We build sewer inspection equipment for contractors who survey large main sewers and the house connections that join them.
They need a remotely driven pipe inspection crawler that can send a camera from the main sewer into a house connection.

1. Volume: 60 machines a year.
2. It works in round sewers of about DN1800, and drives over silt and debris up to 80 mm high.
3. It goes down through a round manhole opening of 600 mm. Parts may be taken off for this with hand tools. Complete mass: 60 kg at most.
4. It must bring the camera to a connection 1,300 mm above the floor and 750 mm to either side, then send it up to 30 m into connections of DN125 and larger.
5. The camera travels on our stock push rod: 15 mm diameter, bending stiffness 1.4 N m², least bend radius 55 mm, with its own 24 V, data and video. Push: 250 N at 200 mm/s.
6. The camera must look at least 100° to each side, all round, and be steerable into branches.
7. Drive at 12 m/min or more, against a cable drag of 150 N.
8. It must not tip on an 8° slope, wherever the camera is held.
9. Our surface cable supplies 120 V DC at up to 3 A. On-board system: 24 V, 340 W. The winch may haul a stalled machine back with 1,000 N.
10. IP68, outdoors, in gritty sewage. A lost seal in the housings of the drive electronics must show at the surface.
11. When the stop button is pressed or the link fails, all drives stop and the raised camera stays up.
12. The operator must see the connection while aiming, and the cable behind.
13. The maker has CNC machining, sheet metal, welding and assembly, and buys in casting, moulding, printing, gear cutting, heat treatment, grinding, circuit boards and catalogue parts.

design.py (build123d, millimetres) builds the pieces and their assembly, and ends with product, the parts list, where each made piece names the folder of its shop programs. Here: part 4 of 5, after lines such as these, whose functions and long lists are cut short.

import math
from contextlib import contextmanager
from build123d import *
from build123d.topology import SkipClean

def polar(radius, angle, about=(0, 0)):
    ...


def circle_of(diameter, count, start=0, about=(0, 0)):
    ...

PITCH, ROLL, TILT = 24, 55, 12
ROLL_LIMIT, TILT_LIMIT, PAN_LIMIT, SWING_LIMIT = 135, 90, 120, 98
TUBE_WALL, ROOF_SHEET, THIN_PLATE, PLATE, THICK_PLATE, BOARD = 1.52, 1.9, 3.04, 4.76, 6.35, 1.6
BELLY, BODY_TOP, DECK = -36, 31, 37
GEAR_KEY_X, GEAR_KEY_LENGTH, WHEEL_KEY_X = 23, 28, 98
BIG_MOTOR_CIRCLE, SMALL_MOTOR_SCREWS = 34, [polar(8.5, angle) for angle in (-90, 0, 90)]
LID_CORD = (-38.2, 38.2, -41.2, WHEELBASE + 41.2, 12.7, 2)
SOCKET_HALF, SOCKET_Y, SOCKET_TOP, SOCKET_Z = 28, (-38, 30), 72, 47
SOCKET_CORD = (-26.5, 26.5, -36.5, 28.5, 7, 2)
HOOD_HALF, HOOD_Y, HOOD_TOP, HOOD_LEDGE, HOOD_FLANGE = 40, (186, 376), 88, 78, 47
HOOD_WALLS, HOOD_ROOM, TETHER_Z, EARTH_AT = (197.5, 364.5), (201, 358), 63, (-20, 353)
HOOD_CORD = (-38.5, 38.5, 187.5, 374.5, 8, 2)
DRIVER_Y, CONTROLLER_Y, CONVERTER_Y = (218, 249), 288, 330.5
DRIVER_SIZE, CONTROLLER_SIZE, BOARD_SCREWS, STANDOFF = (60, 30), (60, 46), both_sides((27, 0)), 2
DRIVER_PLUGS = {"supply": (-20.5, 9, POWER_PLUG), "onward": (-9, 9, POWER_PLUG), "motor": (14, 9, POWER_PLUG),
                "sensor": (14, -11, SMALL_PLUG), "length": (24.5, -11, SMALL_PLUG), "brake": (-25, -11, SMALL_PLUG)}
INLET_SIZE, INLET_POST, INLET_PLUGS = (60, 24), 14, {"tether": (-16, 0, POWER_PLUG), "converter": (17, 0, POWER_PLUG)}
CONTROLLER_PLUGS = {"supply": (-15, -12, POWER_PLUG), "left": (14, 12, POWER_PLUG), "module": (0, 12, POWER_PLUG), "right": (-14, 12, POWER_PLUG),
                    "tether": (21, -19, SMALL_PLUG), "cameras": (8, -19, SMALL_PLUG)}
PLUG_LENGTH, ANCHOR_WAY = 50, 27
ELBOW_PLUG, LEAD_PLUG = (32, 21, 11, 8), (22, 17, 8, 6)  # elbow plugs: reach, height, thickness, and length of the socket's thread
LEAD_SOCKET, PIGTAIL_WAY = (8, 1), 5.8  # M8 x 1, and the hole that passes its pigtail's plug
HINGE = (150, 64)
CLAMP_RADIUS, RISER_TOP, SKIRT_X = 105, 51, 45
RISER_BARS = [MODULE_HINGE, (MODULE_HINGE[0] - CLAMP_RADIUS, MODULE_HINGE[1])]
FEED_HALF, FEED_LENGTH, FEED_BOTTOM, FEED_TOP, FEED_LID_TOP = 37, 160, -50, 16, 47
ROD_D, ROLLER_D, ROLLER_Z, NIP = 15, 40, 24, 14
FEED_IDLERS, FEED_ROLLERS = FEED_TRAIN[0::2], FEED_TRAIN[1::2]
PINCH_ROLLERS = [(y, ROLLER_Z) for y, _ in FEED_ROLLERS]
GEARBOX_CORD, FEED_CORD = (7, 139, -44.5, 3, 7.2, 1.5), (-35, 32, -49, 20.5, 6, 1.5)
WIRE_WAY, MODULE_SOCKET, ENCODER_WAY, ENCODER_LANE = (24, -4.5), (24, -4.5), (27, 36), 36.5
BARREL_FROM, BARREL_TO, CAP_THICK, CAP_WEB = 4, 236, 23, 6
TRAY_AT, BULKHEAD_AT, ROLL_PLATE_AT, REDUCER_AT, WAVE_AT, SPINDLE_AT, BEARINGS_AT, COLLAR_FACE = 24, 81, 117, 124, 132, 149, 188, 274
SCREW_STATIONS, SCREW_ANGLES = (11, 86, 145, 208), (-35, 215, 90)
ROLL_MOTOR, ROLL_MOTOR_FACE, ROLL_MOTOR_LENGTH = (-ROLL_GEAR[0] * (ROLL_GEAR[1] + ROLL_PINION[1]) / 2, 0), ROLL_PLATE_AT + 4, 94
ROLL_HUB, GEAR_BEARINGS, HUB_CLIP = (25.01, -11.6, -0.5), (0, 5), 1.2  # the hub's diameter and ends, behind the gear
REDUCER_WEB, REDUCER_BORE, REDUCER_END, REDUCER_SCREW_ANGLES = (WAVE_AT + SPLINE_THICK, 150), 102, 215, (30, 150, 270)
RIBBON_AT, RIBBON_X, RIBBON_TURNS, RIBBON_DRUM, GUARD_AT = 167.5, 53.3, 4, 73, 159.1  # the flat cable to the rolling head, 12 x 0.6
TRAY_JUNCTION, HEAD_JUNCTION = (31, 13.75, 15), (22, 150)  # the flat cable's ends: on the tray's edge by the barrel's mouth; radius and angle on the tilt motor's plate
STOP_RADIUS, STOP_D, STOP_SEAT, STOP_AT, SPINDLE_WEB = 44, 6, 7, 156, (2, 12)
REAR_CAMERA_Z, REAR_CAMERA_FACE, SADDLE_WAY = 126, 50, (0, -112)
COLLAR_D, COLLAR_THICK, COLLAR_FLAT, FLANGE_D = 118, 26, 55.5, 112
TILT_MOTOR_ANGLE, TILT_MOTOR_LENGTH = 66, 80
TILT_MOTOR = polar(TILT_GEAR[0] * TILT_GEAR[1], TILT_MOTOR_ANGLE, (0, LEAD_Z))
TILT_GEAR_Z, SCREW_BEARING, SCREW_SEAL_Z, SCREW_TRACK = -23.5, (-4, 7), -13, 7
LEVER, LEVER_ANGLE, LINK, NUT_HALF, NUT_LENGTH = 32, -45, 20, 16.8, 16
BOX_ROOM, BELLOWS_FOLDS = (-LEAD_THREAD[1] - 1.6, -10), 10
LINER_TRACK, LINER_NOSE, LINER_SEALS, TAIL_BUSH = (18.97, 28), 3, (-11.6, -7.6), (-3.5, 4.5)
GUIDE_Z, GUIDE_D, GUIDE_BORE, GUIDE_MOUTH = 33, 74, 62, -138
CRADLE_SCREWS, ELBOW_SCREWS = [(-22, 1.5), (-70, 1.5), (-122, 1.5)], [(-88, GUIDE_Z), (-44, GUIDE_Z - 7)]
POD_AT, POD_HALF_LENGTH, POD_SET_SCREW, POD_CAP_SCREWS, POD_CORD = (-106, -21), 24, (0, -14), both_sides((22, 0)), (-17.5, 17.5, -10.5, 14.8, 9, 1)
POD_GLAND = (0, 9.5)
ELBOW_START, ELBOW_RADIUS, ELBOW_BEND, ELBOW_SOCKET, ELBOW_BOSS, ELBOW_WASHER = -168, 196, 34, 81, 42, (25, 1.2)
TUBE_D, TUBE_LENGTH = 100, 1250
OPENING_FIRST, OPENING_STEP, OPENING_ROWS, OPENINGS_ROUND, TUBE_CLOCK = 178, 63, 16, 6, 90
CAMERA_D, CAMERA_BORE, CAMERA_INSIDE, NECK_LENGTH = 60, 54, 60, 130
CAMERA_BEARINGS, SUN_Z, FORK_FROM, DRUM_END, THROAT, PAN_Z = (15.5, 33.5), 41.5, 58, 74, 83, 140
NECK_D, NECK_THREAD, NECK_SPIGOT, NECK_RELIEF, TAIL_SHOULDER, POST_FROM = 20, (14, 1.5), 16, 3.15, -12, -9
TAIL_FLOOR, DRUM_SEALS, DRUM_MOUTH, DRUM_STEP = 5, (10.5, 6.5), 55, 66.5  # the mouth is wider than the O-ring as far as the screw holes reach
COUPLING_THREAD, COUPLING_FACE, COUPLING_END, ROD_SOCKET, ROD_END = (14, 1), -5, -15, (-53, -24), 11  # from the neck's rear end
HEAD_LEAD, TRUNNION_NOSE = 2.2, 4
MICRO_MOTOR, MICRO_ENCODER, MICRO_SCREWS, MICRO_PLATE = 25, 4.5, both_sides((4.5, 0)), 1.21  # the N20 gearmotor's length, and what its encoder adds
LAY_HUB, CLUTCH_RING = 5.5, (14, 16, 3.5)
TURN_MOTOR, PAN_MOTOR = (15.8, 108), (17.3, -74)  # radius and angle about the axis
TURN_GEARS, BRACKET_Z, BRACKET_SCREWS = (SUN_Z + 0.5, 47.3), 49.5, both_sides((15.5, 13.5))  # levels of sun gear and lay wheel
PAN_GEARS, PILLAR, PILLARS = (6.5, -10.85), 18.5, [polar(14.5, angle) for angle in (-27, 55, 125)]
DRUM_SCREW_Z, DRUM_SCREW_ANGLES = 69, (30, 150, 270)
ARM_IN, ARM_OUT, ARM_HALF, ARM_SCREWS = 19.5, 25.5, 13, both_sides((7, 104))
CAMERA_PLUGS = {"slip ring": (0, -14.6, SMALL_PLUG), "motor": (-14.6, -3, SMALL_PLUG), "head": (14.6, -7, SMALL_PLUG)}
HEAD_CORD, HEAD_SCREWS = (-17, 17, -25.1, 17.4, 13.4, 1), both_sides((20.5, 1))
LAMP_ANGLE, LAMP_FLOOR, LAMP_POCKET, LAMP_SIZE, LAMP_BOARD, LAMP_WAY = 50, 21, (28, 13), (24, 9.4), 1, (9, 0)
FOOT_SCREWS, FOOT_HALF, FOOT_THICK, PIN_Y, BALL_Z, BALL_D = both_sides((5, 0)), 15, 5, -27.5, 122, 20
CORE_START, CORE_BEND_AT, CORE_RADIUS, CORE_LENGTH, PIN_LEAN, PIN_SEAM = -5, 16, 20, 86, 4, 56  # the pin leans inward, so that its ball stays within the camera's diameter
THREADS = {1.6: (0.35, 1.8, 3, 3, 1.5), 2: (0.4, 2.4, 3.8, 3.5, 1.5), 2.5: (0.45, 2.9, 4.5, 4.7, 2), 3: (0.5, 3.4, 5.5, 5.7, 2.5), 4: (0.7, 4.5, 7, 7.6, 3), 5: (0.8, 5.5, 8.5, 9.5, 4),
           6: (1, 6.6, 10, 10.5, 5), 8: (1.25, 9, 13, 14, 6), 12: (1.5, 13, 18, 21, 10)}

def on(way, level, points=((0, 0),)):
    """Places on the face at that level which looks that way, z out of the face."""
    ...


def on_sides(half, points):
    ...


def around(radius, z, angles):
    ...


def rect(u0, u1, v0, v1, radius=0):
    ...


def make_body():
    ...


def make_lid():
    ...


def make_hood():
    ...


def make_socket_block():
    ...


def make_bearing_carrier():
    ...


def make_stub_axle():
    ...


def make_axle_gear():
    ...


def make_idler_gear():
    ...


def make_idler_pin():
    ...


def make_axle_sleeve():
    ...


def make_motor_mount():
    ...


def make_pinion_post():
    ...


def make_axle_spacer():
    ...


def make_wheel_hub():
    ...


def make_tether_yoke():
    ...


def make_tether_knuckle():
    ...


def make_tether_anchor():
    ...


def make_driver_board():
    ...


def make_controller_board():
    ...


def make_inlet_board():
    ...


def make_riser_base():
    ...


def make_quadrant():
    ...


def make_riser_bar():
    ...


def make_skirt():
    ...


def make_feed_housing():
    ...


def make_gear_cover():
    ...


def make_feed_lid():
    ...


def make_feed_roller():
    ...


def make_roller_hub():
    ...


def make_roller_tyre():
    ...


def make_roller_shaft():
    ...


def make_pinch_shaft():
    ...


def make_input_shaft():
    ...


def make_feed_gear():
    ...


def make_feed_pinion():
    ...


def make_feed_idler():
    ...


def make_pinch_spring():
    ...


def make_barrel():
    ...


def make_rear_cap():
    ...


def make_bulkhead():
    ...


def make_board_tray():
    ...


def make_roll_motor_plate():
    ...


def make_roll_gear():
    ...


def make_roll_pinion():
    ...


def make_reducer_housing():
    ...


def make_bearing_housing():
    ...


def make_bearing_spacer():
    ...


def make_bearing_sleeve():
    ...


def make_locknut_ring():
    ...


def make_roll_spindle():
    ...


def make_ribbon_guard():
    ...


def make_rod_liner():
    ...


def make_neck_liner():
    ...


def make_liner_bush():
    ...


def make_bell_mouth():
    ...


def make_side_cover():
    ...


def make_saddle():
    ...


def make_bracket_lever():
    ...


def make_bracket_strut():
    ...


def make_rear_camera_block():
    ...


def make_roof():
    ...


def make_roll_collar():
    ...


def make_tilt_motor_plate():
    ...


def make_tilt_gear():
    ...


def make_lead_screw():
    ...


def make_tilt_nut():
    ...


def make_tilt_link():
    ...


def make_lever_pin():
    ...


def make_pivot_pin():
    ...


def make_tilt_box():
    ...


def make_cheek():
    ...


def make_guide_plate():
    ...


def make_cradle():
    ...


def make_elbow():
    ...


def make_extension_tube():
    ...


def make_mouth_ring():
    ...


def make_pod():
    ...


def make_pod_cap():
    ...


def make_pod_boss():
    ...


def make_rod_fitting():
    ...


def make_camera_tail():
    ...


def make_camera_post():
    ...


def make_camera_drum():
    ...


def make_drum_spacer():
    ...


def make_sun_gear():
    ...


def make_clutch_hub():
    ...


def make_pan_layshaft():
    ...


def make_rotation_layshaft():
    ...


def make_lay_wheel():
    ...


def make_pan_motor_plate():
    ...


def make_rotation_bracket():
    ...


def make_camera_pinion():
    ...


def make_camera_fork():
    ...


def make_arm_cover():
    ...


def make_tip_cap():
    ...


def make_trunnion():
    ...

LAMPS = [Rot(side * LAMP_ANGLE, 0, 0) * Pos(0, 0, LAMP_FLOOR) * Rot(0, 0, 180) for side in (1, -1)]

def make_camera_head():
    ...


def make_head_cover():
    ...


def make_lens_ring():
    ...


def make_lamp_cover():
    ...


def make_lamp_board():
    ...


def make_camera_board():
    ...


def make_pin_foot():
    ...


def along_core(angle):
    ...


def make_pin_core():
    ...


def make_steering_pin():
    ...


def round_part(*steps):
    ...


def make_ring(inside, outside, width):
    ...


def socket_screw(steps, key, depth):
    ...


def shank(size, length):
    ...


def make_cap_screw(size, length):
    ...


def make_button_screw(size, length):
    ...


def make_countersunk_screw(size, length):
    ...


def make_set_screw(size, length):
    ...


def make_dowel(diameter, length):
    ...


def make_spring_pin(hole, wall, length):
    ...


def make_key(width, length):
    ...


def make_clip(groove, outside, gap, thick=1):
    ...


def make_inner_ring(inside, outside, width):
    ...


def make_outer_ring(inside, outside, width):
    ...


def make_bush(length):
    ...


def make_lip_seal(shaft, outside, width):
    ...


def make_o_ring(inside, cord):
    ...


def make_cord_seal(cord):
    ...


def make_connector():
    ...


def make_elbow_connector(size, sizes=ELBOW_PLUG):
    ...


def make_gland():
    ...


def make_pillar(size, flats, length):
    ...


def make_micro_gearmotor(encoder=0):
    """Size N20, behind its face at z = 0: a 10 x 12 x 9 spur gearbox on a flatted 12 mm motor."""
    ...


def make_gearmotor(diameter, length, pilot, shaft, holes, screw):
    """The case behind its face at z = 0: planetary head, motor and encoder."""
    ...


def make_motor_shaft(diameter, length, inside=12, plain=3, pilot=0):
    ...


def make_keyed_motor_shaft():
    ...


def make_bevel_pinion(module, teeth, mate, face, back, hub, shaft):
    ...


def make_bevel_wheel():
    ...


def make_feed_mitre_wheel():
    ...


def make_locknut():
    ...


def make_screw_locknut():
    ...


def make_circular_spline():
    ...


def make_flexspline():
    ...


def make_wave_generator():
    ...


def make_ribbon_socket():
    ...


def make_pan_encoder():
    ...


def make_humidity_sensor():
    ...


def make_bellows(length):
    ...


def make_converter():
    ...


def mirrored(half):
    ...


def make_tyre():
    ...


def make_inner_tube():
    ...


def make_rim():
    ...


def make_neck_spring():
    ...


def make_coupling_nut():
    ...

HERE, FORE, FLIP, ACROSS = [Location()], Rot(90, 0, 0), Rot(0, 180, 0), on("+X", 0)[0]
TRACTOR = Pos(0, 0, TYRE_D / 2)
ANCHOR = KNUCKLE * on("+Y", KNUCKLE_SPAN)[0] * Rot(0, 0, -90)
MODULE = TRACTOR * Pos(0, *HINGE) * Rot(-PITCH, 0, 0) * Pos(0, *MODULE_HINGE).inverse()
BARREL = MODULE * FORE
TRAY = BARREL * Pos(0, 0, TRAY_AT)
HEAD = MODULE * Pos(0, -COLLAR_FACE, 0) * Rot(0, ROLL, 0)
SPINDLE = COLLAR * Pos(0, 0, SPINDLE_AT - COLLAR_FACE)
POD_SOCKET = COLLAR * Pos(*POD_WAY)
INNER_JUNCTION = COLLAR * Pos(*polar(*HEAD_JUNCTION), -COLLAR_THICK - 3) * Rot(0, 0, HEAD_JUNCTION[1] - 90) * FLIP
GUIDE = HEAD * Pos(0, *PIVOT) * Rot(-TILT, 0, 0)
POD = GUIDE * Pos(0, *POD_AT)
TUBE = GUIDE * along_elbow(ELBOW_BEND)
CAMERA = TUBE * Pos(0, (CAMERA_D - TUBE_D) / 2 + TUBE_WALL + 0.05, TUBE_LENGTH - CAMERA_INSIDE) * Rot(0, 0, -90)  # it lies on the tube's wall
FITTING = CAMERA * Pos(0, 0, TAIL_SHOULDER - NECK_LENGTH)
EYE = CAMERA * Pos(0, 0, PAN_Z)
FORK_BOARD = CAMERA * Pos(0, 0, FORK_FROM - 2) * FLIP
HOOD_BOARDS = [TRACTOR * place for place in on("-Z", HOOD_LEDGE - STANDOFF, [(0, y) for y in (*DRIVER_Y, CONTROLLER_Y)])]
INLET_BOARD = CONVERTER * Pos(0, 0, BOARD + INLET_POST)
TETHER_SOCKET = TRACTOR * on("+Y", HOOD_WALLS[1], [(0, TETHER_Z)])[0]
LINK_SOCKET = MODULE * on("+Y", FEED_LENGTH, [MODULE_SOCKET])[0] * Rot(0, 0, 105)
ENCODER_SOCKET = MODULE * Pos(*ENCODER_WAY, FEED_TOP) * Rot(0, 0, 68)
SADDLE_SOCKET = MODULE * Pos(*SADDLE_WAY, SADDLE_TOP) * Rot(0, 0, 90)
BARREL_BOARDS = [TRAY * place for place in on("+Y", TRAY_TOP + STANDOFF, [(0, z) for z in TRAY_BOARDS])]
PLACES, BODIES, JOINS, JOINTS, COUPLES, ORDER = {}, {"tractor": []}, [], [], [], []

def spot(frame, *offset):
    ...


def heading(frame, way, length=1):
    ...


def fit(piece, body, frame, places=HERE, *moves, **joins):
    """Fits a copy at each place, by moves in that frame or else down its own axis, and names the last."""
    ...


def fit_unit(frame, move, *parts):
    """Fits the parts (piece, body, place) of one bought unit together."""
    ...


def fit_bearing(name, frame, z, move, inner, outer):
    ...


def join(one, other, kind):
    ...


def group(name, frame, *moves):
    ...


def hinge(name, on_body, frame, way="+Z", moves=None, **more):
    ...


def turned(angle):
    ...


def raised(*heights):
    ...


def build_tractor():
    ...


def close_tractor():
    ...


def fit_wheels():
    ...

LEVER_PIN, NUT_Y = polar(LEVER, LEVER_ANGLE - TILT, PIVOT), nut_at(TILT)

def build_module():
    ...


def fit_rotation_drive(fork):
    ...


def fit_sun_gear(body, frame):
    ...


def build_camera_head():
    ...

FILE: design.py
def build_camera():
    tail = fit("Camera tail", "camera", CAMERA)
    fit("Tail grommet", "camera", CAMERA, raised(POST_FROM - 18), press=tail)
    post = fit("Camera post", "camera", CAMERA, press=tail)
    join(fit_unit(CAMERA, ("+Z", 40), ("Slip ring", "camera", Pos(0, 0, 26)), ("Slip ring rotor", "camera fork", Pos(0, 0, 34)))[0], post, "glue")
    fit("Drum washer", "camera", CAMERA, raised(30))
    with group("camera drum", CAMERA, ("+Z", 40)):
        drum = fit("Camera drum", "camera fork", CAMERA)
        join(fit_bearing("Drum bearing", CAMERA, CAMERA_BEARINGS[0], ("+Z", 70), "camera", "camera fork")[1], drum, "press")
        fit("Drum spacer", "camera fork", CAMERA, raised(CAMERA_BEARINGS[0] + 8), ("+Z", 60))
        join(fit_bearing("Drum bearing", CAMERA, CAMERA_BEARINGS[1], ("+Z", 60), "camera", "camera fork")[1], drum, "press")
        for z in DRUM_SEALS:
            fit("Drum seal", "camera fork", CAMERA, raised(z), ("-Z", 20), press=drum)
        fit("Drum wiper", "camera fork", CAMERA, raised(35.05), ("-Z", 40), snap=drum)  # the room between wiper and seals is packed with grease
    fit_sun_gear("camera", CAMERA * Pos(0, 0, TURN_GEARS[0]))
    fit("Post circlip", "camera", CAMERA, raised(46.05), snap=post)
    with group("camera fork", CAMERA, ("+Z", 50)):
        fork = fit("Camera fork", "camera fork", CAMERA)
        fit_rotation_drive(fork)
        fit("Fork grommet", "camera fork", CAMERA, on("-Z", FORK_FROM + 6, [(-22.5, 0)]), press=fork)
        fit("Camera O-ring", "camera fork", CAMERA, raised(61.5), ("-Z", 30))
        with group("camera head", EYE, ("+Z", 60)):
            build_camera_head()
        for k, place, stopper in ((2, ACROSS, "Trunnion plug"), (1, on("-X", 0)[0] * turned(180), "Trunnion grommet")):  # the sun gear is seen and steered through the other bearing
            with group(f"trunnion {k}", EYE * place, ("+Z", 60)):
                trunnion = fit("Trunnion", "camera fork", EYE, [place], press=fork)
                if place is ACROSS:
                    fit("Pan magnet", "camera fork", EYE * place, raised(TRUNNION_NOSE), ("-Z", 20), glue=trunnion)
            join(trunnion, f"Camera bearing inner ring-{k}", "press")
            fit(stopper, "camera fork", EYE * place, raised(7.5), press=trunnion)
        fit("Tip cap", "camera fork", EYE, on_sides(ARM_OUT, [(0, 0)]), glue=fork)
        for frame in (CAMERA, CAMERA * turned(180)):
            fit("Arm cover", "camera fork", frame, HERE, ("+X", 20))
            fit("Drum screw", "camera fork", frame, on("+X", 28, ARM_SCREWS))
    fit("Drum screw", "camera fork", CAMERA, around(CAMERA_D / 2 - 0.2, DRUM_SCREW_Z, DRUM_SCREW_ANGLES))
    with group("steering pin", EYE, ("+Z", 60)):
        core = fit("Pin core", "camera head", EYE * Pos(0, PIN_Y), glue="Pin foot-1")
        for piece in ("Pin sleeve", "Steering pin"):
            fit(piece, "camera head", EYE * Pos(0, PIN_Y) * along_core(PIN_LEAN), HERE, ("+Z", 100), glue=core)
    fit_unit(FITTING, ("-Z", 30), ("Neck spring, thread lock", "camera", Location()), ("Coupling nut", "camera", Location()))
    with group("rod end", FITTING, ("-Z", 30)):
        fitting = fit("Rod fitting", "camera", FITTING)
        fit("Rod socket", "camera", FITTING, raised(ROD_SOCKET[1] + 3), glue=fitting)


def build_crawler():
    hinge("riser", "tractor", TRACTOR * Pos(0, *HINGE), "-X", "module", range=[-PITCH, 0], holds_by=["Riser bar-2", "Quadrant-1"])
    hinge("guide roll", "module", HEAD * Pos(0, COLLAR_FACE - SCREW_STATIONS[3], 0), "+Y", "head", range=[-ROLL_LIMIT - ROLL, ROLL_LIMIT - ROLL])
    hinge("guide tilt", "head", GUIDE, "-X", "guide", range=[-TILT, TILT_LIMIT - TILT])  # the rod bends to R 150 at 56, where the tube stands square to the pipe, and to R 60 at 90
    # The rod runs out 30 m, and past the tube's mouth the lateral pipe carries the camera
    JOINTS.append({"name": "feed", "type": "slide", "on": "guide", "moves": "camera", "at": spot(CAMERA), "axis": heading(CAMERA, "+Z"), "range": [-1060, 340], "comes_out": True, "lifts_off": True})
    hinge("camera rotation", "camera", CAMERA * Pos(0, 0, CAMERA_BEARINGS[1]), "+Z", "camera fork")
    hinge("camera pan", "camera fork", EYE, "+X", "camera head", range=[-PAN_LIMIT, PAN_LIMIT])
    build_tractor()
    close_tractor()
    with group("launch module", MODULE, ("+Z", 150)):
        build_module()
    fit("Riser clamp screw", "module", MODULE, on_sides(SKIRT_X + PLATE, RISER_BARS))
    fit_wheels()
    with group("extension", GUIDE, ("-Y", 120)):
        elbow = fit("Elbow", "guide", GUIDE)
        fit("Extension tube", "guide", TUBE * turned(TUBE_CLOCK), glue=elbow)
        fit("Mouth ring", "guide", TUBE, raised(TUBE_LENGTH), glue="Extension tube-1")
    fit("Elbow washer", "guide", GUIDE, on_sides(ELBOW_BOSS - ELBOW_WASHER[1], ELBOW_SCREWS[:1]))
    fit("Elbow screw", "guide", GUIDE, on_sides(ELBOW_BOSS, ELBOW_SCREWS))
    with group("lateral camera", CAMERA, ("+Z", 300)):
        build_camera()


# ---------------------------------------------------------------- cables


def cable(diameter, *runs, finish="black rubber"):
    """Runs are (body, frame, (point, way), ...)."""
    return {"d": diameter, "finish": finish, "through": [[body, spot(frame, *at), heading(frame, way)] for body, frame, *points in runs for at, way in points]}


def plug(body, board, at, way="-Z"):
    """A cable's end, straight through its plug into the header on a board."""
    x, y, height = at
    return body, board, *[((x, y, BOARD + level), way) for level in sorted((0.55 * height, height), reverse=way == "-Z")]


def tractor_cables():
    run, low, fore, inner = ("tractor", TRACTOR), DECK + 6, BODY_TOP - 5.5, HOOD_WALLS[1] - 8
    *drivers, controller = HOOD_BOARDS
    out = {name: plug("tractor", controller, at, "+Z") for name, at in CONTROLLER_PLUGS.items()}
    elbow, pins = ((ELBOW_PLUG[0], 0, ELBOW_PLUG[1]), "-X"), HOOD_LEDGE - 12.7

    def to_the_nose(x):
        return (((x, 256, low - 1), (0, -5, -1)), ((x, 226, fore), "-Y"), ((x, 14, 22.3), "-Y"), ((x, 0, 34.6), "+Z"), ((x, 14, SOCKET_Z), "+Y"), ((x, SOCKET_Y[1] - 8, SOCKET_Z), "+Y"))

    leads = [
        cable(7, ("anchor", ANCHOR, ((0, 0, ANCHOR_WAY), "+Y"), ((0, 20, ANCHOR_WAY), "+Y")), (*run, ((88, 450, 35), (0, -3, 2))), ("tractor", TETHER_SOCKET, elbow)),
        cable(2.5, (*run, ((-3, inner, TETHER_Z - 6), "-Y"), ((-10, 346, 44), (-1, -1, -3))), plug("tractor", INLET_BOARD, INLET_PLUGS["tether"]), finish="red plastic"),
        cable(2.5, plug("tractor", INLET_BOARD, INLET_PLUGS["converter"], "+Z"), (*run, ((17, CONVERTER_Y + 15.5, 46), "+Z"), ((17, CONVERTER_Y + 15.5, pins), "+Z")), finish="red plastic"),
        cable(1.5, (*run, ((-3, inner, TETHER_Z + 2), "-Y"), ((-9, 351, 68), (-2, 0, 1)), ((EARTH_AT[0] + 3.5, EARTH_AT[1], HOOD_LEDGE - 1), "+Z")), finish="#7ab020 plastic"),
        cable(4, out["supply"], (*run, ((-7, 308, low + 1), (1, 1, 0)), ((1, CONVERTER_Y - 15.5, 57), "+Z"), ((1, CONVERTER_Y - 15.5, pins), "+Z")), finish="red plastic"),
        cable(2.5, out["tether"], (*run, ((27, 322, 52), "+Y"), ((25, 345, 52), (-1, 2, 0)), ((11, 351, 56), (-3, 1, 1)), ((3, inner, TETHER_Z - 3), "+Y")), finish="grey plastic"),
        cable(4, out["module"], (*run, *to_the_nose(-2))),
        cable(3, out["cameras"], (*run, ((5, 286, 48), (0, -4, -1)), *to_the_nose(2)), finish="grey plastic"),
        cable(7, (*run, ((0, SOCKET_Y[1] + PLUG_LENGTH, SOCKET_Z), "+Y"), ((4, 104, SOCKET_Z), (1, 5, 0))), ("module", LINK_SOCKET, elbow)),
        cable(4, out["left"], (*run, ((7, 260, low + 2), (-1, -2, 0)), ((-9, 227, low), (-1, -2, 0))), plug("tractor", drivers[0], DRIVER_PLUGS["supply"]), finish="red plastic"),
        cable(4, out["right"], (*run, ((-15, 259, low - 1), "-Y")), plug("tractor", drivers[1], DRIVER_PLUGS["supply"]), finish="red plastic"),
    ]
    for kind, d, x, sweep_down in (("motor", 4, 8, 13), ("sensor", 2.5, 12, 24)):
        ends = [((x, 180, 23.5), "-Y"), ((x, 156, 12), "-Y")], [((x, 198, 23.5), "-Y"), ((x, 186, math.sqrt(19**2 - x**2)), (0, -1, -1))]
        for board, end in zip(drivers, ends):
            below = board.position.Y - DRIVER_PLUGS[kind][1] - sweep_down
            leads.append(cable(d, plug("tractor", board, DRIVER_PLUGS[kind], "+Z"), (*run, ((x, below, fore + 2), (0, -3, -2)), *end)))
    return leads


def lead_plug(body, socket, way="-X"):
    return body, socket, ((LEAD_PLUG[0], 0, LEAD_PLUG[1]), way)


def pigtail(body, socket, depth):
    return body, socket, ((0, 0, -LEAD_PLUG[3]), "-Z"), ((0, 0, -depth), "-Z")


def module_cables():
    inside, feed, (x, z) = ("module", BARREL), ("module", MODULE), WIRE_WAY
    junction, probe = ("module", TRAY * Pos(*TRAY_JUNCTION)), PINCH_ROLLERS[1][0]
    into = [{name: plug("module", board, at) for name, at in DRIVER_PLUGS.items()} for board in BARREL_BOARDS]
    out = [{name: plug("module", board, at, "+Z") for name, at in DRIVER_PLUGS.items()} for board in BARREL_BOARDS]

    def channel(lane, dz):
        return ((x + lane, 112, z + dz), "-Y"), ((x + lane, 30, z + dz), "-Y")

    def service_loop(dx, dz, lane):
        """Through the rear cap, and round a loop that gives 90 mm."""
        return ((*feed, ((x + dx, 11, z + dz), "-Y")),
                (*inside, ((x + dx, z + dz, CAP_THICK), "+Z"), ((lane, -29, 60), "+Z"), ((lane + 4, -17, 75), (1, 4, 0)), ((lane + 9, -5, 60), "-Z")))

    def roll_motor(back):
        return (*polar(10, 120, ROLL_MOTOR), ROLL_MOTOR_FACE - ROLL_MOTOR_LENGTH + back), (1, -4, -1)

    return [
        cable(4, (*feed, ((x - 1, FEED_LENGTH - 8, z), "-Y"), *channel(1.2, -1)), *service_loop(-2.1, 0, 22),
              (*inside, ((42, 0, 33), (2, 2, -1)), ((48, 16, 29), "+Y"), ((22, 42, 38), (-1, 1, 0)), ((-5, 50.5, 33), "-X")), into[0]["supply"]),
        *[cable(4, out[k]["onward"], (*inside, ((-14, 49.8, 45.5 + 31 * k), (-1, 0, 3))), into[k + 1]["supply"], finish="red plastic") for k in (0, 1)],
        cable(3, (*feed, ((x + 2, FEED_LENGTH - 8, z - 1.9), "-Y"), ((x + 2, 134, z - 1.9), "-Y"), *channel(5, -1.9)), *service_loop(1.6, -1.9, 27),
              (*junction, ((6, -4, 4), "+Y")), finish="grey plastic"),
        cable(4, out[0]["motor"], (*inside, ((21, 46.8, 41), (1, 0, 1.2)), ((46, 14, 66), "-Y"), ((24, 2, 84), (-2, -1, 3)), ((5.6, -24, 107), (-3, -1, 0)))),
        cable(2.5, out[0]["sensor"], (*inside, ((23, 35, 56), (2, 0, 1)), ((33.5, 14, 66), "-Y"), ((15, -4, 86), "+Z"), ((3.5, -18.5, 110), (-2, -1, 0))), finish="grey plastic"),
        cable(2.5, ("feed lid", MODULE, ((ENCODER_LANE, probe - 5, ROLLER_Z), "-Y"), ((ENCODER_LANE, probe - 36, ROLLER_Z + 5), (0, -3, 1))), lead_plug("module", ENCODER_SOCKET), finish="grey plastic"),
        cable(2, pigtail("module", ENCODER_SOCKET, 13), (*feed, ((x + 2.5, 27, z + 2.3), "-Y")), *service_loop(1.7, 1.9, 31),
              (*inside, ((49, 8, 52), (1, 3, 0)), ((36, 35, 50), (-2, 1, 0))), into[0]["length"], finish="grey plastic"),
        cable(3, out[1]["motor"], (*inside, ((4, 48, 57), (-3, 0, -1)), ((-32, 34, 44), (-2, -2, -1)), roll_motor(9))),
        cable(2.5, out[1]["sensor"], (*inside, ((5, 35, 78), (-4, 0, -1)), ((-28, 33, 68), (-1, -0.3, -1)), roll_motor(5.5)), finish="grey plastic"),
        cable(1.5, out[1]["brake"], (*inside, ((-30, 32, 77), (-1, 0, -1)), roll_motor(2.5)), finish="red plastic"),
        cable(3, out[2]["motor"], (*inside, ((23, 46, 97), (3, 0, 1)), ((38, 22, 90), "-Z"), ((38, 20, 66), "-Z")), (*junction, ((7, 2, 9), "-Z"))),
        cable(2.5, out[2]["sensor"], (*inside, ((23, 35, 111), "+X"), ((41, 13, 92), "-Z")), (*junction, ((10, -2, 9), "-Z")), finish="grey plastic"),
        cable(3, (*feed, ((0, REAR_CAMERA_FACE - 28.2, REAR_CAMERA_Z), "-Y"), ((0, -4, 112), (0, -1, -1))), lead_plug("module", SADDLE_SOCKET)),
        cable(2, pigtail("module", SADDLE_SOCKET, 18), (*inside, ((12, 44, 110), (3, -1, -1)), ((31, 31, 92), "-Z"), ((34, 30, 60), "-Z")), (*junction, ((6, 4, 3), "-Y"))),
    ]


def flat_cable():
    """Wound loosely like a clock spring, it lets the head turn 380 degrees between lying on the housing and on the spindle."""
    start, end, outer, inner = 30, 360 * RIBBON_TURNS + 80 - ROLL, REDUCER_BORE / 2 - 1, RIBBON_DRUM / 2 + 1
    steps = 12 * RIBBON_TURNS
    angles = [(start + (end - start) * k / steps, outer + (inner - outer) * k / steps) for k in range(steps + 1)]
    turns = [((*polar(radius, angle), RIBBON_AT), (*polar(1, angle + 90), 0)) for angle, radius in angles]
    return cable(0.6, ("module", TRAY * Pos(*TRAY_JUNCTION), ((13, 0, 4), "+X")),
                 ("module", BARREL, ((51, 8, 58), (0, -1, 3)), ((47, 0, BULKHEAD_AT + 5), "+Z"), ((RIBBON_X, 0, ROLL_PLATE_AT), "+Z"), ((RIBBON_X, 0, RIBBON_AT - 5), "+Z"), ((51.5, 7, RIBBON_AT), (-1, 2, 0)), *turns),
                 ("head", SPINDLE, ((0, 33, RIBBON_AT - SPINDLE_AT), "-Y"), ((-3, 25, 30), "+Z")), ("head", INNER_JUNCTION, ((-5, 0, 13), "-Z")), finish="#c8862a plastic")


def head_cables():
    spindle, junction, (x, z) = ("head", SPINDLE), ("head", INNER_JUNCTION), POD_GLAND
    return [
        flat_cable(),
        *[cable(d, (*spindle, ((*polar(10, 180, TILT_MOTOR), level), "-X"), ((-17 - at, -7, 50), (-1, 2, 5))), (*junction, ((at, 0, 13), "-Z")), finish=finish)
          for d, level, at, finish in ((3, 23, 1, "black rubber"), (2.5, 19, 5, "grey plastic"))],
        cable(2, pigtail("head", POD_SOCKET, COLLAR_THICK + 3), (*junction, ((9, 0, 10), "-X"))),
        cable(2.5, lead_plug("head", POD_SOCKET, "+X"), ("head", HEAD, ((17, -33, -20), "-Y")), ("guide", GUIDE, ((10, -26, -11), (-1, -3, 0))),
              ("guide", POD, ((x, POD_HALF_LENGTH + 18, z), "-Y"), ((x, POD_HALF_LENGTH - 2, z), "-Y"), ((0, -3.8, 2), "-Y"))),
    ]


def camera_cables():
    fork, head, nose = ("camera fork", CAMERA), ("camera head", EYE), ("camera fork", EYE, ((-TRUNNION_NOSE - 1, 0, 0), "+X"))
    out = {name: plug("camera fork", FORK_BOARD, at, "+Z") for name, at in CAMERA_PLUGS.items()}
    nip, (mouth, floor) = FEED_ROLLERS[0][0], ROD_SOCKET
    return [
        cable(ROD_D, ("tractor", TRACTOR, ((22, 300, 150), (-1, -4, -1))), ("module", MODULE, ((0, FEED_LENGTH, 0), "-Y"), ((0, nip + 22, 0), "-Y")), ("feed roller 1", MODULE, ((0, nip, 0), "-Y")),
              ("module", MODULE, ((0, nip - 22, 0), "-Y")), ("head", HEAD, ((0, 6, 0), "-Y")), ("guide", GUIDE, ((0, -90, GUIDE_Z - 21), "-Y")), ("guide", TUBE, ((0, -20, 20), "+Z")),
              ("camera", FITTING, ((0, 0, mouth), "+Z")), finish="#f0cc10 plastic"),
        cable(ROD_END, ("camera", FITTING, ((0, 0, mouth), "+Z"), ((0, 0, floor), "+Z")), finish="white plastic"),
        cable(3, ("camera", FITTING, ((0, 0, floor - 3), "+Z"), ((0, 0, floor + 3), "+Z"))),
        cable(3, ("camera", FITTING, ((0, 0, 3), "+Z")), ("camera", CAMERA, ((0, 0, 26), "+Z"))),
        cable(1.4, out["slip ring"], (*fork, ((4.5, -15, 43.8), "+X"), ((8.5, -11, 48), (0, 1, 1)), ((3.5, -3, 51.5), (-1, 1, 0)), ((0, 0, 46), "-Z"))),
        cable(1.4, out["motor"], (*fork, ((21, 0, 48), (0, 1, 2)), ((23, 6, 52.5), (0, 2, 1)), ((20.5, 16.5, 54), (-1, 1, 0)), ((11, 23.3, 54), "-X"), ((-3, 22.5, 55), (-2, -1, 2)), ((-5, 21, 62), "+Z"), ((-5, 21, 75.7), "+Z"))),
        cable(HEAD_LEAD, out["head"], (*fork, ((-18.5, -3, 43), (-1, 1, 0)), ((-22.5, 0, 50), "+Z"), ((-22.7, 0, PAN_Z - 4), "+Z"), ((-17, 0, PAN_Z + 1), "+X"), ((-12, 0, PAN_Z), "+X")), nose),
        cable(1, nose, (*head, ((-1, 0, 8), "+Z"))),
        cable(1, nose, (*head, ((TRUNNION_NOSE - 3, 0, 0), "+X"))),
        cable(1.4, nose, (*head, ((-1, *polar(PAN_MOTOR[0] - 5, PAN_MOTOR[1])), "-Z"))),
        *[cable(1, nose, ("camera head", EYE * lamp, ((0, 0, -15), "+Z"), ((*LAMP_WAY, -7), "+Z"), ((*LAMP_WAY, 0), "+Z"))) for lamp in LAMPS],
    ]


def cables():
    return tractor_cables() + module_cables() + head_cables() + camera_cables()


# ---------------------------------------------------------------- pieces


def made(material, finish, **more):
    return {"material": material, "finish": finish, **more}


def bought(name, material, finish, grams, **more):
    return {"bought": name, "material": material, "finish": finish, "grams": grams, **more}


def standard(name, **more):
    return {"bought": name, "material": "stainless steel 304", "finish": "stainless steel", **more}


def thread(male, diameter, pitch, start, end):
    return {"male": male, "d": diameter, "pitch": pitch, "from": list(start), "to": list(end)}


def face_threads(holes, size, depth=None):
    return [thread(False, size, THREADS[size][0], (x, y, 0), (x, y, -(depth or 2 * size + 1))) for x, y in holes]


def pillar_threads(size, length):
    pitch = THREADS[size][0]
    return [thread(True, size, pitch, (0, 0, 0), (0, 0, -size - 2)), thread(False, size, pitch, (0, 0, length), (0, 0, length - 7))]


def copies(piece, shape):
    return [place * shape for place in PLACES[piece]]


ALUMINIUM, SHEET_ALUMINIUM, STAINLESS, SHEET_STAINLESS, BRASS = "aluminium 6061-T6", "aluminium 5052-H32", "stainless steel 303", "stainless steel 304", "brass C360"
CASE_STEEL, ALLOY_STEEL, HARD_STAINLESS, BRONZE, NITRILE = "case-hardening steel 16MnCr5", "alloy steel 42CrMo4", "stainless steel 420", "phosphor bronze", "rubber NBR"
BLACK, DARK, PALE, BRIGHT, NICKEL = "#161618 anodised", "#3c3c3e anodised", "#c4c3b4 anodised", "stainless steel", "nickel"
WHEEL = "pneumatic wheel 4.10/3.50-4, turf tread, with inner tube and zinc-plated split rim"
DRIVE_MOTOR = "brushless DC motor 40 mm, 24 V 90 W, with planetary gearbox 100:1, piloted shaft, Hall sensors and encoder"
FEED_GEARMOTOR = "brushless DC motor 40 mm, 24 V 100 W, with planetary gearbox 40:1, piloted shaft, Hall sensors and encoder"
ROLL_GEARMOTOR = "brushless DC motor 22 mm, 24 V 40 W, with planetary gearbox 14:1, spring-applied brake 0.02 N m, Hall sensors and multiturn absolute encoder"
TILT_GEARMOTOR = "brushless DC motor 22 mm, 24 V 25 W, with planetary gearbox 104:1, Hall sensors and multiturn absolute encoder"
PAN_GEARMOTOR = "brushed DC motor N20, 12 V 2 W, with spur gearbox 380:1, 85 rpm, 0.12 N m rated, and suppressor"
ROTATION_GEARMOTOR = f"{PAN_GEARMOTOR}, with magnetic encoder"
STRAIN_WAVE = "flat strain wave reducer set, size 25, 100:1, 47 N m rated, 110 N m peak"
LINK_SOCKET_NAME = "sealed M12 panel socket, 2 ways 8 A and 10 ways 1 A"
NECK = "push camera neck spring 20 x 130, with pull ropes, M14 x 1.5 end, and sealed keyed 6-way plug in a swivel nut"
SCREW_BELLOWS, SLIP_RING = "bellows 13 x 22, 12 to 65 long", "capsule slip ring 6.5 mm, 6 ways, 1 A"

if __name__ == "__main__":
    build_crawler()
    assembly = Compound(children=[
        *copies("Body", make_body()),  # Body
        *copies("Lid", make_lid()),  # Lid
        *copies("Hood", make_hood()),  # Hood
        *copies("Socket block", make_socket_block()),  # Socket block
        *copies("Bearing carrier", make_bearing_carrier()),  # Bearing carrier
        *copies("Stub axle", make_stub_axle()),  # Stub axle
        *copies("Axle gear", make_axle_gear()),  # Axle gear
        *copies("Idler gear", make_idler_gear()),  # Idler gear
        *copies("Idler pin", make_idler_pin()),  # Idler pin
        *copies("Axle sleeve", make_axle_sleeve()),  # Axle sleeve
        *copies("Motor mount", make_motor_mount()),  # Motor mount
        *copies("Pinion post", make_pinion_post()),  # Pinion post
        *copies("Axle spacer", make_axle_spacer()),  # Axle spacer
        *copies("Wheel hub", make_wheel_hub()),  # Wheel hub
        *copies("Tether yoke", make_tether_yoke()),  # Tether yoke
        *copies("Tether knuckle", make_tether_knuckle()),  # Tether knuckle
        *copies("Tether anchor", make_tether_anchor()),  # Tether anchor
        *copies("Driver board", make_driver_board()),  # Driver board
        *copies("Controller board", make_controller_board()),  # Controller board
        *copies("Inlet board", make_inlet_board()),  # Inlet board
        *copies("Riser base", make_riser_base()),  # Riser base
        *copies("Quadrant", make_quadrant()),  # Quadrant

        *copies("Riser bar", make_riser_bar()),  # Riser bar
        *copies("Skirt", make_skirt()),  # Skirt
        *copies("Feed housing", make_feed_housing()),  # Feed housing
        *copies("Gear cover", make_gear_cover()),  # Gear cover
        *copies("Feed lid", make_feed_lid()),  # Feed lid
        *copies("Feed roller", make_feed_roller()),  # Feed roller
        *copies("Roller hub", make_roller_hub()),  # Roller hub
        *copies("Roller tyre", make_roller_tyre()),  # Roller tyre
        *copies("Roller shaft", make_roller_shaft()),  # Roller shaft
        *copies("Pinch shaft", make_pinch_shaft()),  # Pinch shaft
        *copies("Input shaft", make_input_shaft()),  # Input shaft
        *copies("Feed gear", make_feed_gear()),  # Feed gear
        *copies("Feed pinion", make_feed_pinion()),  # Feed pinion
        *copies("Feed idler", make_feed_idler()),  # Feed idler
        *copies("Pinch spring", make_pinch_spring()),  # Pinch spring
        *copies("Barrel", make_barrel()),  # Barrel
        *copies("Rear cap", make_rear_cap()),  # Rear cap
        *copies("Bulkhead", make_bulkhead()),  # Bulkhead
        *copies("Board tray", make_board_tray()),  # Board tray
        *copies("Roll motor plate", make_roll_motor_plate()),  # Roll motor plate
        *copies("Roll gear", make_roll_gear()),  # Roll gear
        *copies("Roll pinion", make_roll_pinion()),  # Roll pinion
        *copies("Reducer housing", make_reducer_housing()),  # Reducer housing
        *copies("Bearing housing", make_bearing_housing()),  # Bearing housing
        *copies("Bearing spacer", make_bearing_spacer()),  # Bearing spacer
        *copies("Bearing sleeve", make_bearing_sleeve()),  # Bearing sleeve
        *copies("Locknut ring", make_locknut_ring()),  # Locknut ring
        *copies("Roll spindle", make_roll_spindle()),  # Roll spindle
        *copies("Ribbon guard", make_ribbon_guard()),  # Ribbon guard
        *copies("Rod liner", make_rod_liner()),  # Rod liner
        *copies("Neck liner", make_neck_liner()),  # Neck liner
        *copies("Liner bush", make_liner_bush()),  # Liner bush
        *copies("Bell mouth", make_bell_mouth()),  # Bell mouth
        *copies("Side cover", make_side_cover()),  # Side cover
        *copies("Saddle", make_saddle()),  # Saddle
        *copies("Bracket lever", make_bracket_lever()),  # Bracket lever
        *copies("Bracket strut", make_bracket_strut()),  # Bracket strut
        *copies("Rear camera block", make_rear_camera_block()),  # Rear camera block
        *copies("Roof", make_roof()),  # Roof
        *copies("Roll collar", make_roll_collar()),  # Roll collar
        *copies("Tilt motor plate", make_tilt_motor_plate()),  # Tilt motor plate
        *copies("Tilt gear", make_tilt_gear()),  # Tilt gear
        *copies("Lead screw", make_lead_screw()),  # Lead screw
        *copies("Tilt nut", make_tilt_nut()),  # Tilt nut
        *copies("Tilt link", make_tilt_link()),  # Tilt link
        *copies("Lever pin", make_lever_pin()),  # Lever pin
        *copies("Pivot pin", make_pivot_pin()),  # Pivot pin
        *copies("Tilt box", make_tilt_box()),  # Tilt box
        *copies("Cheek", make_cheek()),  # Cheek
        *copies("Guide plate", make_guide_plate()),  # Guide plate
        *copies("Cradle", make_cradle()),  # Cradle
        *copies("Elbow", make_elbow()),  # Elbow
        *copies("Extension tube", make_extension_tube()),  # Extension tube
        *copies("Mouth ring", make_mouth_ring()),  # Mouth ring
        *copies("Pod", make_pod()),  # Pod
        *copies("Pod cap", make_pod_cap()),  # Pod cap
        *copies("Pod boss", make_pod_boss()),  # Pod boss
        *copies("Rod fitting", make_rod_fitting()),  # Rod fitting
        *copies("Camera tail", make_camera_tail()),  # Camera tail
        *copies("Camera post", make_camera_post()),  # Camera post
        *copies("Camera drum", make_camera_drum()),  # Camera drum
        *copies("Drum spacer", make_drum_spacer()),  # Drum spacer
        *copies("Sun gear", make_sun_gear()),  # Sun gear
        *copies("Clutch hub", make_clutch_hub()),  # Clutch hub
        *copies("Pan layshaft", make_pan_layshaft()),  # Pan layshaft
        *copies("Rotation layshaft", make_rotation_layshaft()),  # Rotation layshaft
        *copies("Lay wheel", make_lay_wheel()),  # Lay wheel
        *copies("Pan motor plate", make_pan_motor_plate()),  # Pan motor plate
        *copies("Rotation bracket", make_rotation_bracket()),  # Rotation bracket
        *copies("Camera pinion", make_camera_pinion()),  # Camera pinion
        *copies("Camera fork", make_camera_fork()),  # Camera fork
        *copies("Arm cover", make_arm_cover()),  # Arm cover
        *copies("Tip cap", make_tip_cap()),  # Tip cap
        *copies("Trunnion", make_trunnion()),  # Trunnion
        *copies("Camera head", make_camera_head()),  # Camera head
        *copies("Head cover", make_head_cover()),  # Head cover
        *copies("Lens ring", make_lens_ring()),  # Lens ring
        *copies("Lamp cover", make_lamp_cover()),  # Lamp cover
        *copies("Lamp board", make_lamp_board()),  # Lamp board
        *copies("Camera board", make_camera_board()),  # Camera board
        *copies("Pin foot", make_pin_foot()),  # Pin foot
        *copies("Steering pin", make_steering_pin()),  # Steering pin
        *copies("Tyre", make_tyre()),  # Tyre
        *copies("Inner tube", make_inner_tube()),  # Inner tube
        *copies("Rim", make_rim()),  # Rim
        *copies("Drive motor", make_gearmotor(40, 108, 26, 10, circle_of(BIG_MOTOR_CIRCLE, 4), 4)),  # Drive motor
        *copies("Drive motor shaft", make_motor_shaft(10, 28, pilot=8)),  # Drive motor shaft
        *copies("Feed motor", make_gearmotor(40, 108, 26, 8, circle_of(BIG_MOTOR_CIRCLE, 4), 3)),  # Feed motor
        *copies("Feed motor shaft", make_motor_shaft(8, 23, pilot=9)),  # Feed motor shaft
        *copies("Roll motor", make_gearmotor(22, ROLL_MOTOR_LENGTH, 11, 6, SMALL_MOTOR_SCREWS, 2)),  # Roll motor
        *copies("Roll motor shaft", make_motor_shaft(6, 10.5)),  # Roll motor shaft
        *copies("Tilt motor", make_gearmotor(22, TILT_MOTOR_LENGTH, 11, 6, SMALL_MOTOR_SCREWS, 2)),  # Tilt motor
        *copies("Tilt motor shaft", make_keyed_motor_shaft()),  # Tilt motor shaft
        *copies("Rotation motor", make_micro_gearmotor(MICRO_ENCODER)),  # Rotation motor
        *copies("Rotation motor shaft", make_motor_shaft(3, 4, 8, 1)),  # Rotation motor shaft
        *copies("Pan motor", make_micro_gearmotor()),  # Pan motor
        *copies("Pan motor shaft", make_motor_shaft(3, 6.4, 8, 1)),  # Pan motor shaft
        *copies("Bevel wheel", make_bevel_wheel()),  # Bevel wheel
        *copies("Bevel pinion", make_bevel_pinion(1.5, 18, 36, 10, 37, 22, 10)),  # Bevel pinion
        *copies("Feed mitre wheel", make_feed_mitre_wheel()),  # Feed mitre wheel
        *copies("Feed mitre pinion", make_bevel_pinion(1.5, 16, 16, 6, 20, 16, 8)),  # Feed mitre pinion
        *copies("Circular spline", make_circular_spline()),  # Circular spline
        *copies("Flexspline", make_flexspline()),  # Flexspline
        *copies("Wave generator", make_wave_generator()),  # Wave generator
        *copies("Axle bearing inner ring", make_inner_ring(20, 42, 12)),  # Axle bearing inner ring
        *copies("Axle bearing outer ring", make_outer_ring(20, 42, 12)),  # Axle bearing outer ring
        *copies("Idler bearing inner ring", make_inner_ring(10, 30, 9)),  # Idler bearing inner ring
        *copies("Idler bearing outer ring", make_outer_ring(10, 30, 9)),  # Idler bearing outer ring
        *copies("Roller bearing inner ring", make_inner_ring(10, 26, 8)),  # Roller bearing inner ring
        *copies("Roller bearing outer ring", make_outer_ring(10, 26, 8)),  # Roller bearing outer ring
        *copies("Screw bearing inner ring", make_inner_ring(8, 22, 11)),  # Screw bearing inner ring
        *copies("Screw bearing outer ring", make_outer_ring(8, 22, 11)),  # Screw bearing outer ring
        *copies("Camera bearing inner ring", make_inner_ring(12, 21, 5)),  # Camera bearing inner ring
        *copies("Camera bearing outer ring", make_outer_ring(12, 21, 5)),  # Camera bearing outer ring
        *copies("Drum bearing inner ring", make_inner_ring(12, 28, 8)),  # Drum bearing inner ring
        *copies("Drum bearing outer ring", make_outer_ring(12, 28, 8)),  # Drum bearing outer ring
        *copies("Roll bearing inner ring", make_inner_ring(75, 95, 10)),  # Roll bearing inner ring
        *copies("Roll bearing outer ring", make_outer_ring(75, 95, 10)),  # Roll bearing outer ring
        *copies("Gear bearing inner ring", make_inner_ring(25, 32, 4)),  # Gear bearing inner ring
        *copies("Gear bearing outer ring", make_outer_ring(25, 32, 4)),  # Gear bearing outer ring
        *copies("Needle bearing", make_ring(8.03, 12, 8)),  # Needle bearing
        *copies("Bush", make_bush(5)),  # Bush
        *copies("Pilot bush", make_ring(6.03, 8, 6)),  # Pilot bush
        *copies("Micro bush", make_ring(3.03, 5, 3)),  # Micro bush
        *copies("Tail bush", round_part(*rect(19.06, 25, 0, TAIL_BUSH[1] - TAIL_BUSH[0], -0.5))),  # Tail bush
        *copies("Roller bush", make_bush(14)),  # Roller bush
        *copies("Pivot bush", make_bush(10)),  # Pivot bush
        *copies("Thrust washer", make_ring(8.4, 16, 1.6)),  # Thrust washer
        *copies("Gear shim", make_ring(8.1, 14, 1)),  # Gear shim
        *copies("Spring washer", make_ring(6.4, 18, 1.6)),  # Spring washer
        *copies("Pivot washer", make_ring(4.3, 12, 1)),  # Pivot washer
        *copies("Elbow washer", make_ring(4.3, *ELBOW_WASHER)),  # Elbow washer
        *copies("Drum washer", make_ring(33.3, 44, 0.4)),  # Drum washer
        *copies("Clutch ring", make_ring(CLUTCH_RING[0] - 0.02, CLUTCH_RING[1] + 0.02, CLUTCH_RING[2])),  # Clutch ring
        *copies("Drum wiper", make_clip(51.5, CAMERA_BORE - 0.04, 0.5, 1.9)),  # Drum wiper
        *copies("Locknut, thread lock", make_locknut()),  # Locknut, thread lock
        *copies("Screw locknut, thread lock", make_screw_locknut()),  # Screw locknut, thread lock
        *copies("Axle seal", make_lip_seal(20, 35, 5)),  # Axle seal
        *copies("Shaft seal", make_lip_seal(SCREW_TRACK, 14, 4)),  # Shaft seal
        *copies("Roller seal", make_lip_seal(12, 22, 4)),  # Roller seal
        *copies("V-ring", round_part((11.4, 0), (15.5, 0), (15.5, 2.4), (13.8, 2.4), (18, 4.5), (17.6, 4.9), (11.4, 2.9))),  # V-ring
        *copies("Drum seal", make_lip_seal(16, 24, 4)),  # Drum seal
        *copies("Liner seal", make_lip_seal(19, 25, 4)),  # Liner seal
        *copies("Roll seal", make_lip_seal(80, 90, 5)),  # Roll seal
        *copies("Rear bellows", make_bellows(BOX_ROOM[1] - NUT_Y - NUT_LENGTH / 2)),  # Rear bellows
        *copies("Front bellows", make_bellows(NUT_Y - NUT_LENGTH / 2 - BOX_ROOM[0])),  # Front bellows
        *copies("Carrier O-ring", make_o_ring(48, 1.5)),  # Carrier O-ring
        *copies("Barrel O-ring", make_o_ring(107, 2)),  # Barrel O-ring
        *copies("Spindle O-ring", make_o_ring(109.7, 1.5)),  # Spindle O-ring
        *copies("Camera O-ring", make_o_ring(51.5, 1.5)),  # Camera O-ring
        *copies("Trunnion O-ring", make_o_ring(11.7, 1.5)),  # Trunnion O-ring
        *copies("Saddle O-ring", make_o_ring(6, 1.5)),  # Saddle O-ring
        *copies("Head O-ring", make_cord_seal(HEAD_CORD)),  # Head O-ring
        *copies("Window O-ring", make_o_ring(15, 1.5)),  # Window O-ring
        *copies("Lid seal", make_cord_seal(LID_CORD)),  # Lid seal
        *copies("Socket seal", make_cord_seal(SOCKET_CORD)),  # Socket seal
        *copies("Hood seal", make_cord_seal(HOOD_CORD)),  # Hood seal
        *copies("Gearbox seal", make_cord_seal(GEARBOX_CORD)),  # Gearbox seal
        *copies("Feed seal", make_cord_seal(FEED_CORD)),  # Feed seal
        *copies("Pod seal", make_cord_seal(POD_CORD)),  # Pod seal
        *copies("Fill valve", socket_screw([*shank(6, 8), (6, 0), (0, 0)], 3, 3)),  # Fill valve
        *copies("Connector", make_connector()),  # Connector
        *copies("Elbow connector", make_elbow_connector(12)),  # Elbow connector
        *copies("Tether connector", make_elbow_connector(16)),  # Tether connector
        *copies("Lead connector", make_elbow_connector(LEAD_SOCKET[0], LEAD_PLUG)),  # Lead connector
        *copies("Pod gland", make_gland()),  # Pod gland
        *copies("Converter", make_converter()),  # Converter
        *copies("Earth tag", make_ring(3.2, 7, 1)),  # Earth tag
        *copies("Ribbon socket", make_ribbon_socket()),  # Ribbon socket
        *copies("Length encoder", round_part((0, -14.5), (9.96, -14.5, -0.5), (9.96, 6, -1), (0, 6))),  # Length encoder
        *copies("Encoder magnet", make_ring(0, 6, 3)),  # Encoder magnet
        *copies("Pan magnet", make_ring(0, 6.5, 3)),  # Pan magnet
        *copies("Pan encoder", make_pan_encoder()),  # Pan encoder
        *copies("Humidity sensor", make_humidity_sensor()),  # Humidity sensor
        *copies("Blanking plug", round_part((0, -4), (10.04, -4, -0.5), (10.04, 0), (0, 0))),  # Blanking plug
        *copies("End plug", make_ring(0, 10.04, 1.5)),  # End plug
        *copies("Bearing cap", make_ring(0, 26.2, 4)),  # Bearing cap
        *copies("Access plug", make_ring(0, 6.04, 4)),  # Access plug
        *copies("Monitoring camera", round_part((0, 0), (20, 0, -0.5), (20, 26), (12, 26), (8, 24), (0, 24))),  # Monitoring camera
        *copies("Camera window", make_ring(0, 24, 2)),  # Camera window
        *copies("Camera module", round_part((0, 0), (12, 0, -0.4), (12, 13), (9, 13), (6, 12), (0, 12))),  # Camera module
        *copies("Lens window", make_ring(0, 19, 2)),  # Lens window
        *copies("Slip ring", round_part((0, 0), (6.5, 0), (6.5, 18), (4.06, 18), (4.06, 8), (0, 8))),  # Slip ring
        *copies("Slip ring rotor", make_ring(0, 4, 12)),  # Slip ring rotor
        *copies("Neck spring, thread lock", make_neck_spring()),  # Neck spring, thread lock
        *copies("Coupling nut", make_coupling_nut()),  # Coupling nut
        *copies("Rod socket", make_ring(0, 8.96, 10)),  # Rod socket
        *copies("Pin core", make_pin_core()),  # Pin core
        *copies("Pin sleeve", round_part((3.05, 0), (5.2, 0), (7.4, 4, 6), (5.5, 12, 10), (7, PIN_SEAM), (3.05, PIN_SEAM))),  # Pin sleeve
        *copies("Skirt spacer", make_ring(5.3, 10, SKIRT_X - FEED_HALF)),  # Skirt spacer
        *copies("Cover spacer", make_ring(4.2, 6, 4)),  # Cover spacer
        *copies("Anchor grommet", make_ring(7, 11.8, 12)),  # Anchor grommet
        *copies("Tail grommet", make_ring(3, 6.6, 18)),  # Tail grommet
        *copies("Fork grommet", make_ring(HEAD_LEAD, 4.4, 6)),  # Fork grommet
        *copies("Trunnion grommet", make_ring(HEAD_LEAD, 7.7, 6)),  # Trunnion grommet
        *copies("Trunnion plug", make_ring(0, 7.7, 6)),  # Trunnion plug
        *copies("Board spacer", make_ring(2.7, 5, 2)),  # Board spacer
        *copies("Board standoff", make_ring(3.2, 6, STANDOFF)),  # Board standoff
        *copies("Inlet pillar", make_pillar(3, 5, INLET_POST)),  # Inlet pillar
        *copies("Motor pillar", make_pillar(2, 3.5, PILLAR)),  # Motor pillar
        *copies("Gear key", make_key(5, GEAR_KEY_LENGTH)),  # Gear key
        *copies("Wheel key", make_key(6, 22)),  # Wheel key
        *copies("Small key", make_key(2, 7)),  # Small key
        *copies("Axle circlip", make_clip(16.2, 21, 3)),  # Axle circlip
        *copies("Post circlip", make_clip(8.6, 13, 2)),  # Post circlip
        *copies("Hub snap ring", make_clip(24.2, 27.2, 3, HUB_CLIP)),  # Hub snap ring
        *copies("Roller circlip", make_clip(9.6, 13.5, 2)),  # Roller circlip
        *copies("Idler clip", make_clip(8, 16, 7)),  # Idler clip
        *copies("Yoke clip", make_clip(6, 12, 5.2, 0.7)),  # Yoke clip
        *copies("Riser dowel", make_dowel(6, 26)),  # Riser dowel
        *copies("Lid dowel", make_dowel(6, 26)),  # Lid dowel
        *copies("Anchor pin", make_dowel(8, 22)),  # Anchor pin
        *copies("Yoke pin", round_part(*mirrored([(0, 20.5), (7.96, 20.5, -0.5), (7.96, 18.9), (6, 18.9), (6, 18.1), (7.96, 18.1)]))),  # Yoke pin
        *copies("Cross pin", make_spring_pin(3, 0.6, 14)),  # Cross pin
        *copies("Roller pin", make_spring_pin(4, 0.8, 28)),  # Roller pin
        *copies("Idler dowel", make_dowel(8, 20)),  # Idler dowel
        *copies("Layshaft pin", make_dowel(3, 22)),  # Layshaft pin
        *copies("Stop pin", make_spring_pin(STOP_D, 1.2, 16)),  # Stop pin
        *copies("Spindle pin", make_spring_pin(STOP_D, 1.2, 24)),  # Spindle pin
        *copies("Nut pin", make_dowel(8, 12)),  # Nut pin
        *copies("Insert", round_part(*rect(4, 5, -8, 0))),  # Insert
        *copies("Short insert", round_part(*rect(4, 5, -5, 0))),  # Short insert
        *copies("Pivot screw, thread lock", make_button_screw(4, 8)),  # Pivot screw, thread lock
        *copies("Carrier screw, sealed", make_cap_screw(5, 12)),  # Carrier screw, sealed
        *copies("Drive motor screw", make_cap_screw(4, 16)),  # Drive motor screw
        *copies("Board screw", make_cap_screw(3, 8)),  # Board screw
        *copies("Feed motor screw, thread lock", make_cap_screw(3, 8)),  # Feed motor screw, thread lock
        *copies("Hood screw, sealed", make_cap_screw(4, 16)),  # Hood screw, sealed
        *copies("Converter screw", make_cap_screw(3, 6)),  # Converter screw
        *copies("Earth screw", make_cap_screw(3, 6)),  # Earth screw
        *copies("Yoke screw", make_cap_screw(6, 20)),  # Yoke screw
        *copies("Riser screw", make_cap_screw(6, 25)),  # Riser screw
        *copies("Axle bolt, thread lock", make_cap_screw(8, 30)),  # Axle bolt, thread lock
        *copies("Wheel screw, thread lock", make_cap_screw(6, 55)),  # Wheel screw, thread lock
        *copies("Pinch screw, thread lock", make_cap_screw(6, 35)),  # Pinch screw, thread lock
        *copies("Small cap screw", make_cap_screw(3, 10)),  # Small cap screw
        *copies("Cap screw", make_cap_screw(5, 20)),  # Cap screw
        *copies("Box screw", make_cap_screw(5, 18)),  # Box screw
        *copies("Saddle screw, sealed", make_cap_screw(5, 20)),  # Saddle screw, sealed
        *copies("Small motor screw", make_cap_screw(2, 6)),  # Small motor screw
        *copies("Tray screw", make_countersunk_screw(3, 16)),  # Tray screw
        *copies("Spline screw", make_cap_screw(3, 16)),  # Spline screw
        *copies("Flexspline screw, thread lock", make_cap_screw(5, 12)),  # Flexspline screw, thread lock
        *copies("Pod screw", make_cap_screw(4, 16)),  # Pod screw
        *copies("Camera board screw", make_cap_screw(2.5, 8)),  # Camera board screw
        *copies("Mount screw, sealed", make_countersunk_screw(5, 16)),  # Mount screw, sealed
        *copies("Lid screw", make_countersunk_screw(4, 12)),  # Lid screw
        *copies("Reducer screw", make_countersunk_screw(4, 14)),  # Reducer screw
        *copies("Grease plug", make_countersunk_screw(5, 6)),  # Grease plug
        *copies("Flange screw, sealed, thread lock", make_countersunk_screw(5, 12)),  # Flange screw, sealed, thread lock
        *copies("Barrel screw, sealed", make_countersunk_screw(5, 12)),  # Barrel screw, sealed
        *copies("Bearing screw, sealed", make_countersunk_screw(5, 18)),  # Bearing screw, sealed
        *copies("Head screw", make_countersunk_screw(2.5, 8)),  # Head screw
        *copies("Micro screw, thread lock", make_countersunk_screw(1.6, 3)),  # Micro screw, thread lock
        *copies("Drum screw", make_countersunk_screw(3, 8)),  # Drum screw
        *copies("Quadrant screw", make_button_screw(6, 16)),  # Quadrant screw
        *copies("Cover screw", make_button_screw(3, 8)),  # Cover screw
        *copies("Cradle screw", make_button_screw(4, 12)),  # Cradle screw
        *copies("Elbow screw", make_button_screw(4, 10)),  # Elbow screw
        *copies("Side cover screw, sealed", make_button_screw(4, 8)),  # Side cover screw, sealed
        *copies("Vent screw, sealed", make_button_screw(4, 8)),  # Vent screw, sealed
        *copies("Lever screw", make_button_screw(5, 16)),  # Lever screw
        *copies("Roof screw, thread lock", make_button_screw(5, 12)),  # Roof screw, thread lock
        *copies("Strut screw", make_button_screw(5, 20)),  # Strut screw
        *copies("Skirt screw", make_button_screw(5, 25)),  # Skirt screw
        *copies("Riser clamp screw", make_button_screw(8, 20)),  # Riser clamp screw
        *copies("Roller set screw", make_set_screw(4, 5)),  # Roller set screw
        *copies("Pod set screw, sealed", make_set_screw(4, 6)),  # Pod set screw, sealed
    ])

    # A sealed screw is bedded in anaerobic sealant, on its thread and under its head
    # Grommets are drawn free: their holes squeeze their walls by a sixth on to the lead
    pieces = {
        "Body": made(BRASS, NICKEL),
        "Lid": made(BRASS, NICKEL),
        "Hood": made(BRASS, NICKEL),
        "Socket block": made(ALUMINIUM, BLACK),
        "Bearing carrier": made(STAINLESS, BRIGHT),
        "Stub axle": made(HARD_STAINLESS, BRIGHT),
        "Axle gear": made(CASE_STEEL, "steel"),
        "Idler gear": made(CASE_STEEL, "steel"),
        "Idler pin": made(STAINLESS, BRIGHT),
        "Axle sleeve": made(STAINLESS, BRIGHT),
        "Motor mount": made(ALUMINIUM, "aluminium"),
        "Pinion post": made(ALUMINIUM, "aluminium"),
        "Axle spacer": made(STAINLESS, BRIGHT),
        "Wheel hub": made(ALUMINIUM, "aluminium"),
        "Tether yoke": made(STAINLESS, BRIGHT),
        "Tether knuckle": made(BRONZE, NICKEL),
        "Tether anchor": made(STAINLESS, BRIGHT),
        "Driver board": made("FR4", "green plastic"),
        "Controller board": made("FR4", "green plastic"),
        "Inlet board": made("FR4", "green plastic"),
        "Riser base": made(ALUMINIUM, BLACK),
        "Quadrant": made(SHEET_STAINLESS, BRIGHT),
        "Riser bar": made(STAINLESS, BRIGHT),
        "Skirt": made(SHEET_ALUMINIUM, BLACK),
        "Feed housing": made(ALUMINIUM, BLACK),
        "Gear cover": made(SHEET_STAINLESS, BRIGHT),
        "Feed lid": made(ALUMINIUM, "aluminium"),
        "Feed roller": made(HARD_STAINLESS, BRIGHT),
        "Roller hub": made(STAINLESS, BRIGHT),
        "Roller tyre": made("TPU", "#8a5a20 plastic"),
        "Roller shaft": made(HARD_STAINLESS, BRIGHT),
        "Pinch shaft": made(STAINLESS, BRIGHT),
        "Input shaft": made(ALLOY_STEEL, "steel"),
        "Feed gear": made(ALLOY_STEEL, "steel"),
        "Feed pinion": made(ALLOY_STEEL, "steel"),
        "Feed idler": made(ALLOY_STEEL, "steel"),
        "Pinch spring": made(SHEET_STAINLESS, BRIGHT),
        "Barrel": made(ALUMINIUM, DARK),
        "Rear cap": made(ALUMINIUM, DARK),
        "Bulkhead": made(ALUMINIUM, "aluminium"),
        "Board tray": made(ALUMINIUM, "aluminium"),
        "Roll motor plate": made(ALUMINIUM, "aluminium"),
        "Roll gear": made(ALLOY_STEEL, "steel"),
        "Roll pinion": made(ALLOY_STEEL, "steel"),
        "Reducer housing": made(ALUMINIUM, "aluminium"),
        "Bearing housing": made(ALUMINIUM, DARK),
        "Bearing spacer": made(ALUMINIUM, "aluminium"),
        "Bearing sleeve": made(ALUMINIUM, "aluminium"),
        "Locknut ring": made(STAINLESS, BRIGHT),
        "Roll spindle": made(ALUMINIUM, DARK),
        "Ribbon guard": made(SHEET_ALUMINIUM, "aluminium"),
        "Rod liner": made(SHEET_STAINLESS, BRIGHT),
        "Neck liner": made(SHEET_STAINLESS, BRIGHT),
        "Liner bush": made(STAINLESS, BRIGHT),
        "Bell mouth": made(STAINLESS, BRIGHT),
        "Side cover": made("PA12", "black plastic"),
        "Saddle": made(ALUMINIUM, BLACK),
        "Bracket lever": made(SHEET_ALUMINIUM, BLACK),
        "Bracket strut": made(SHEET_STAINLESS, BRIGHT),
        "Rear camera block": made(ALUMINIUM, BLACK),
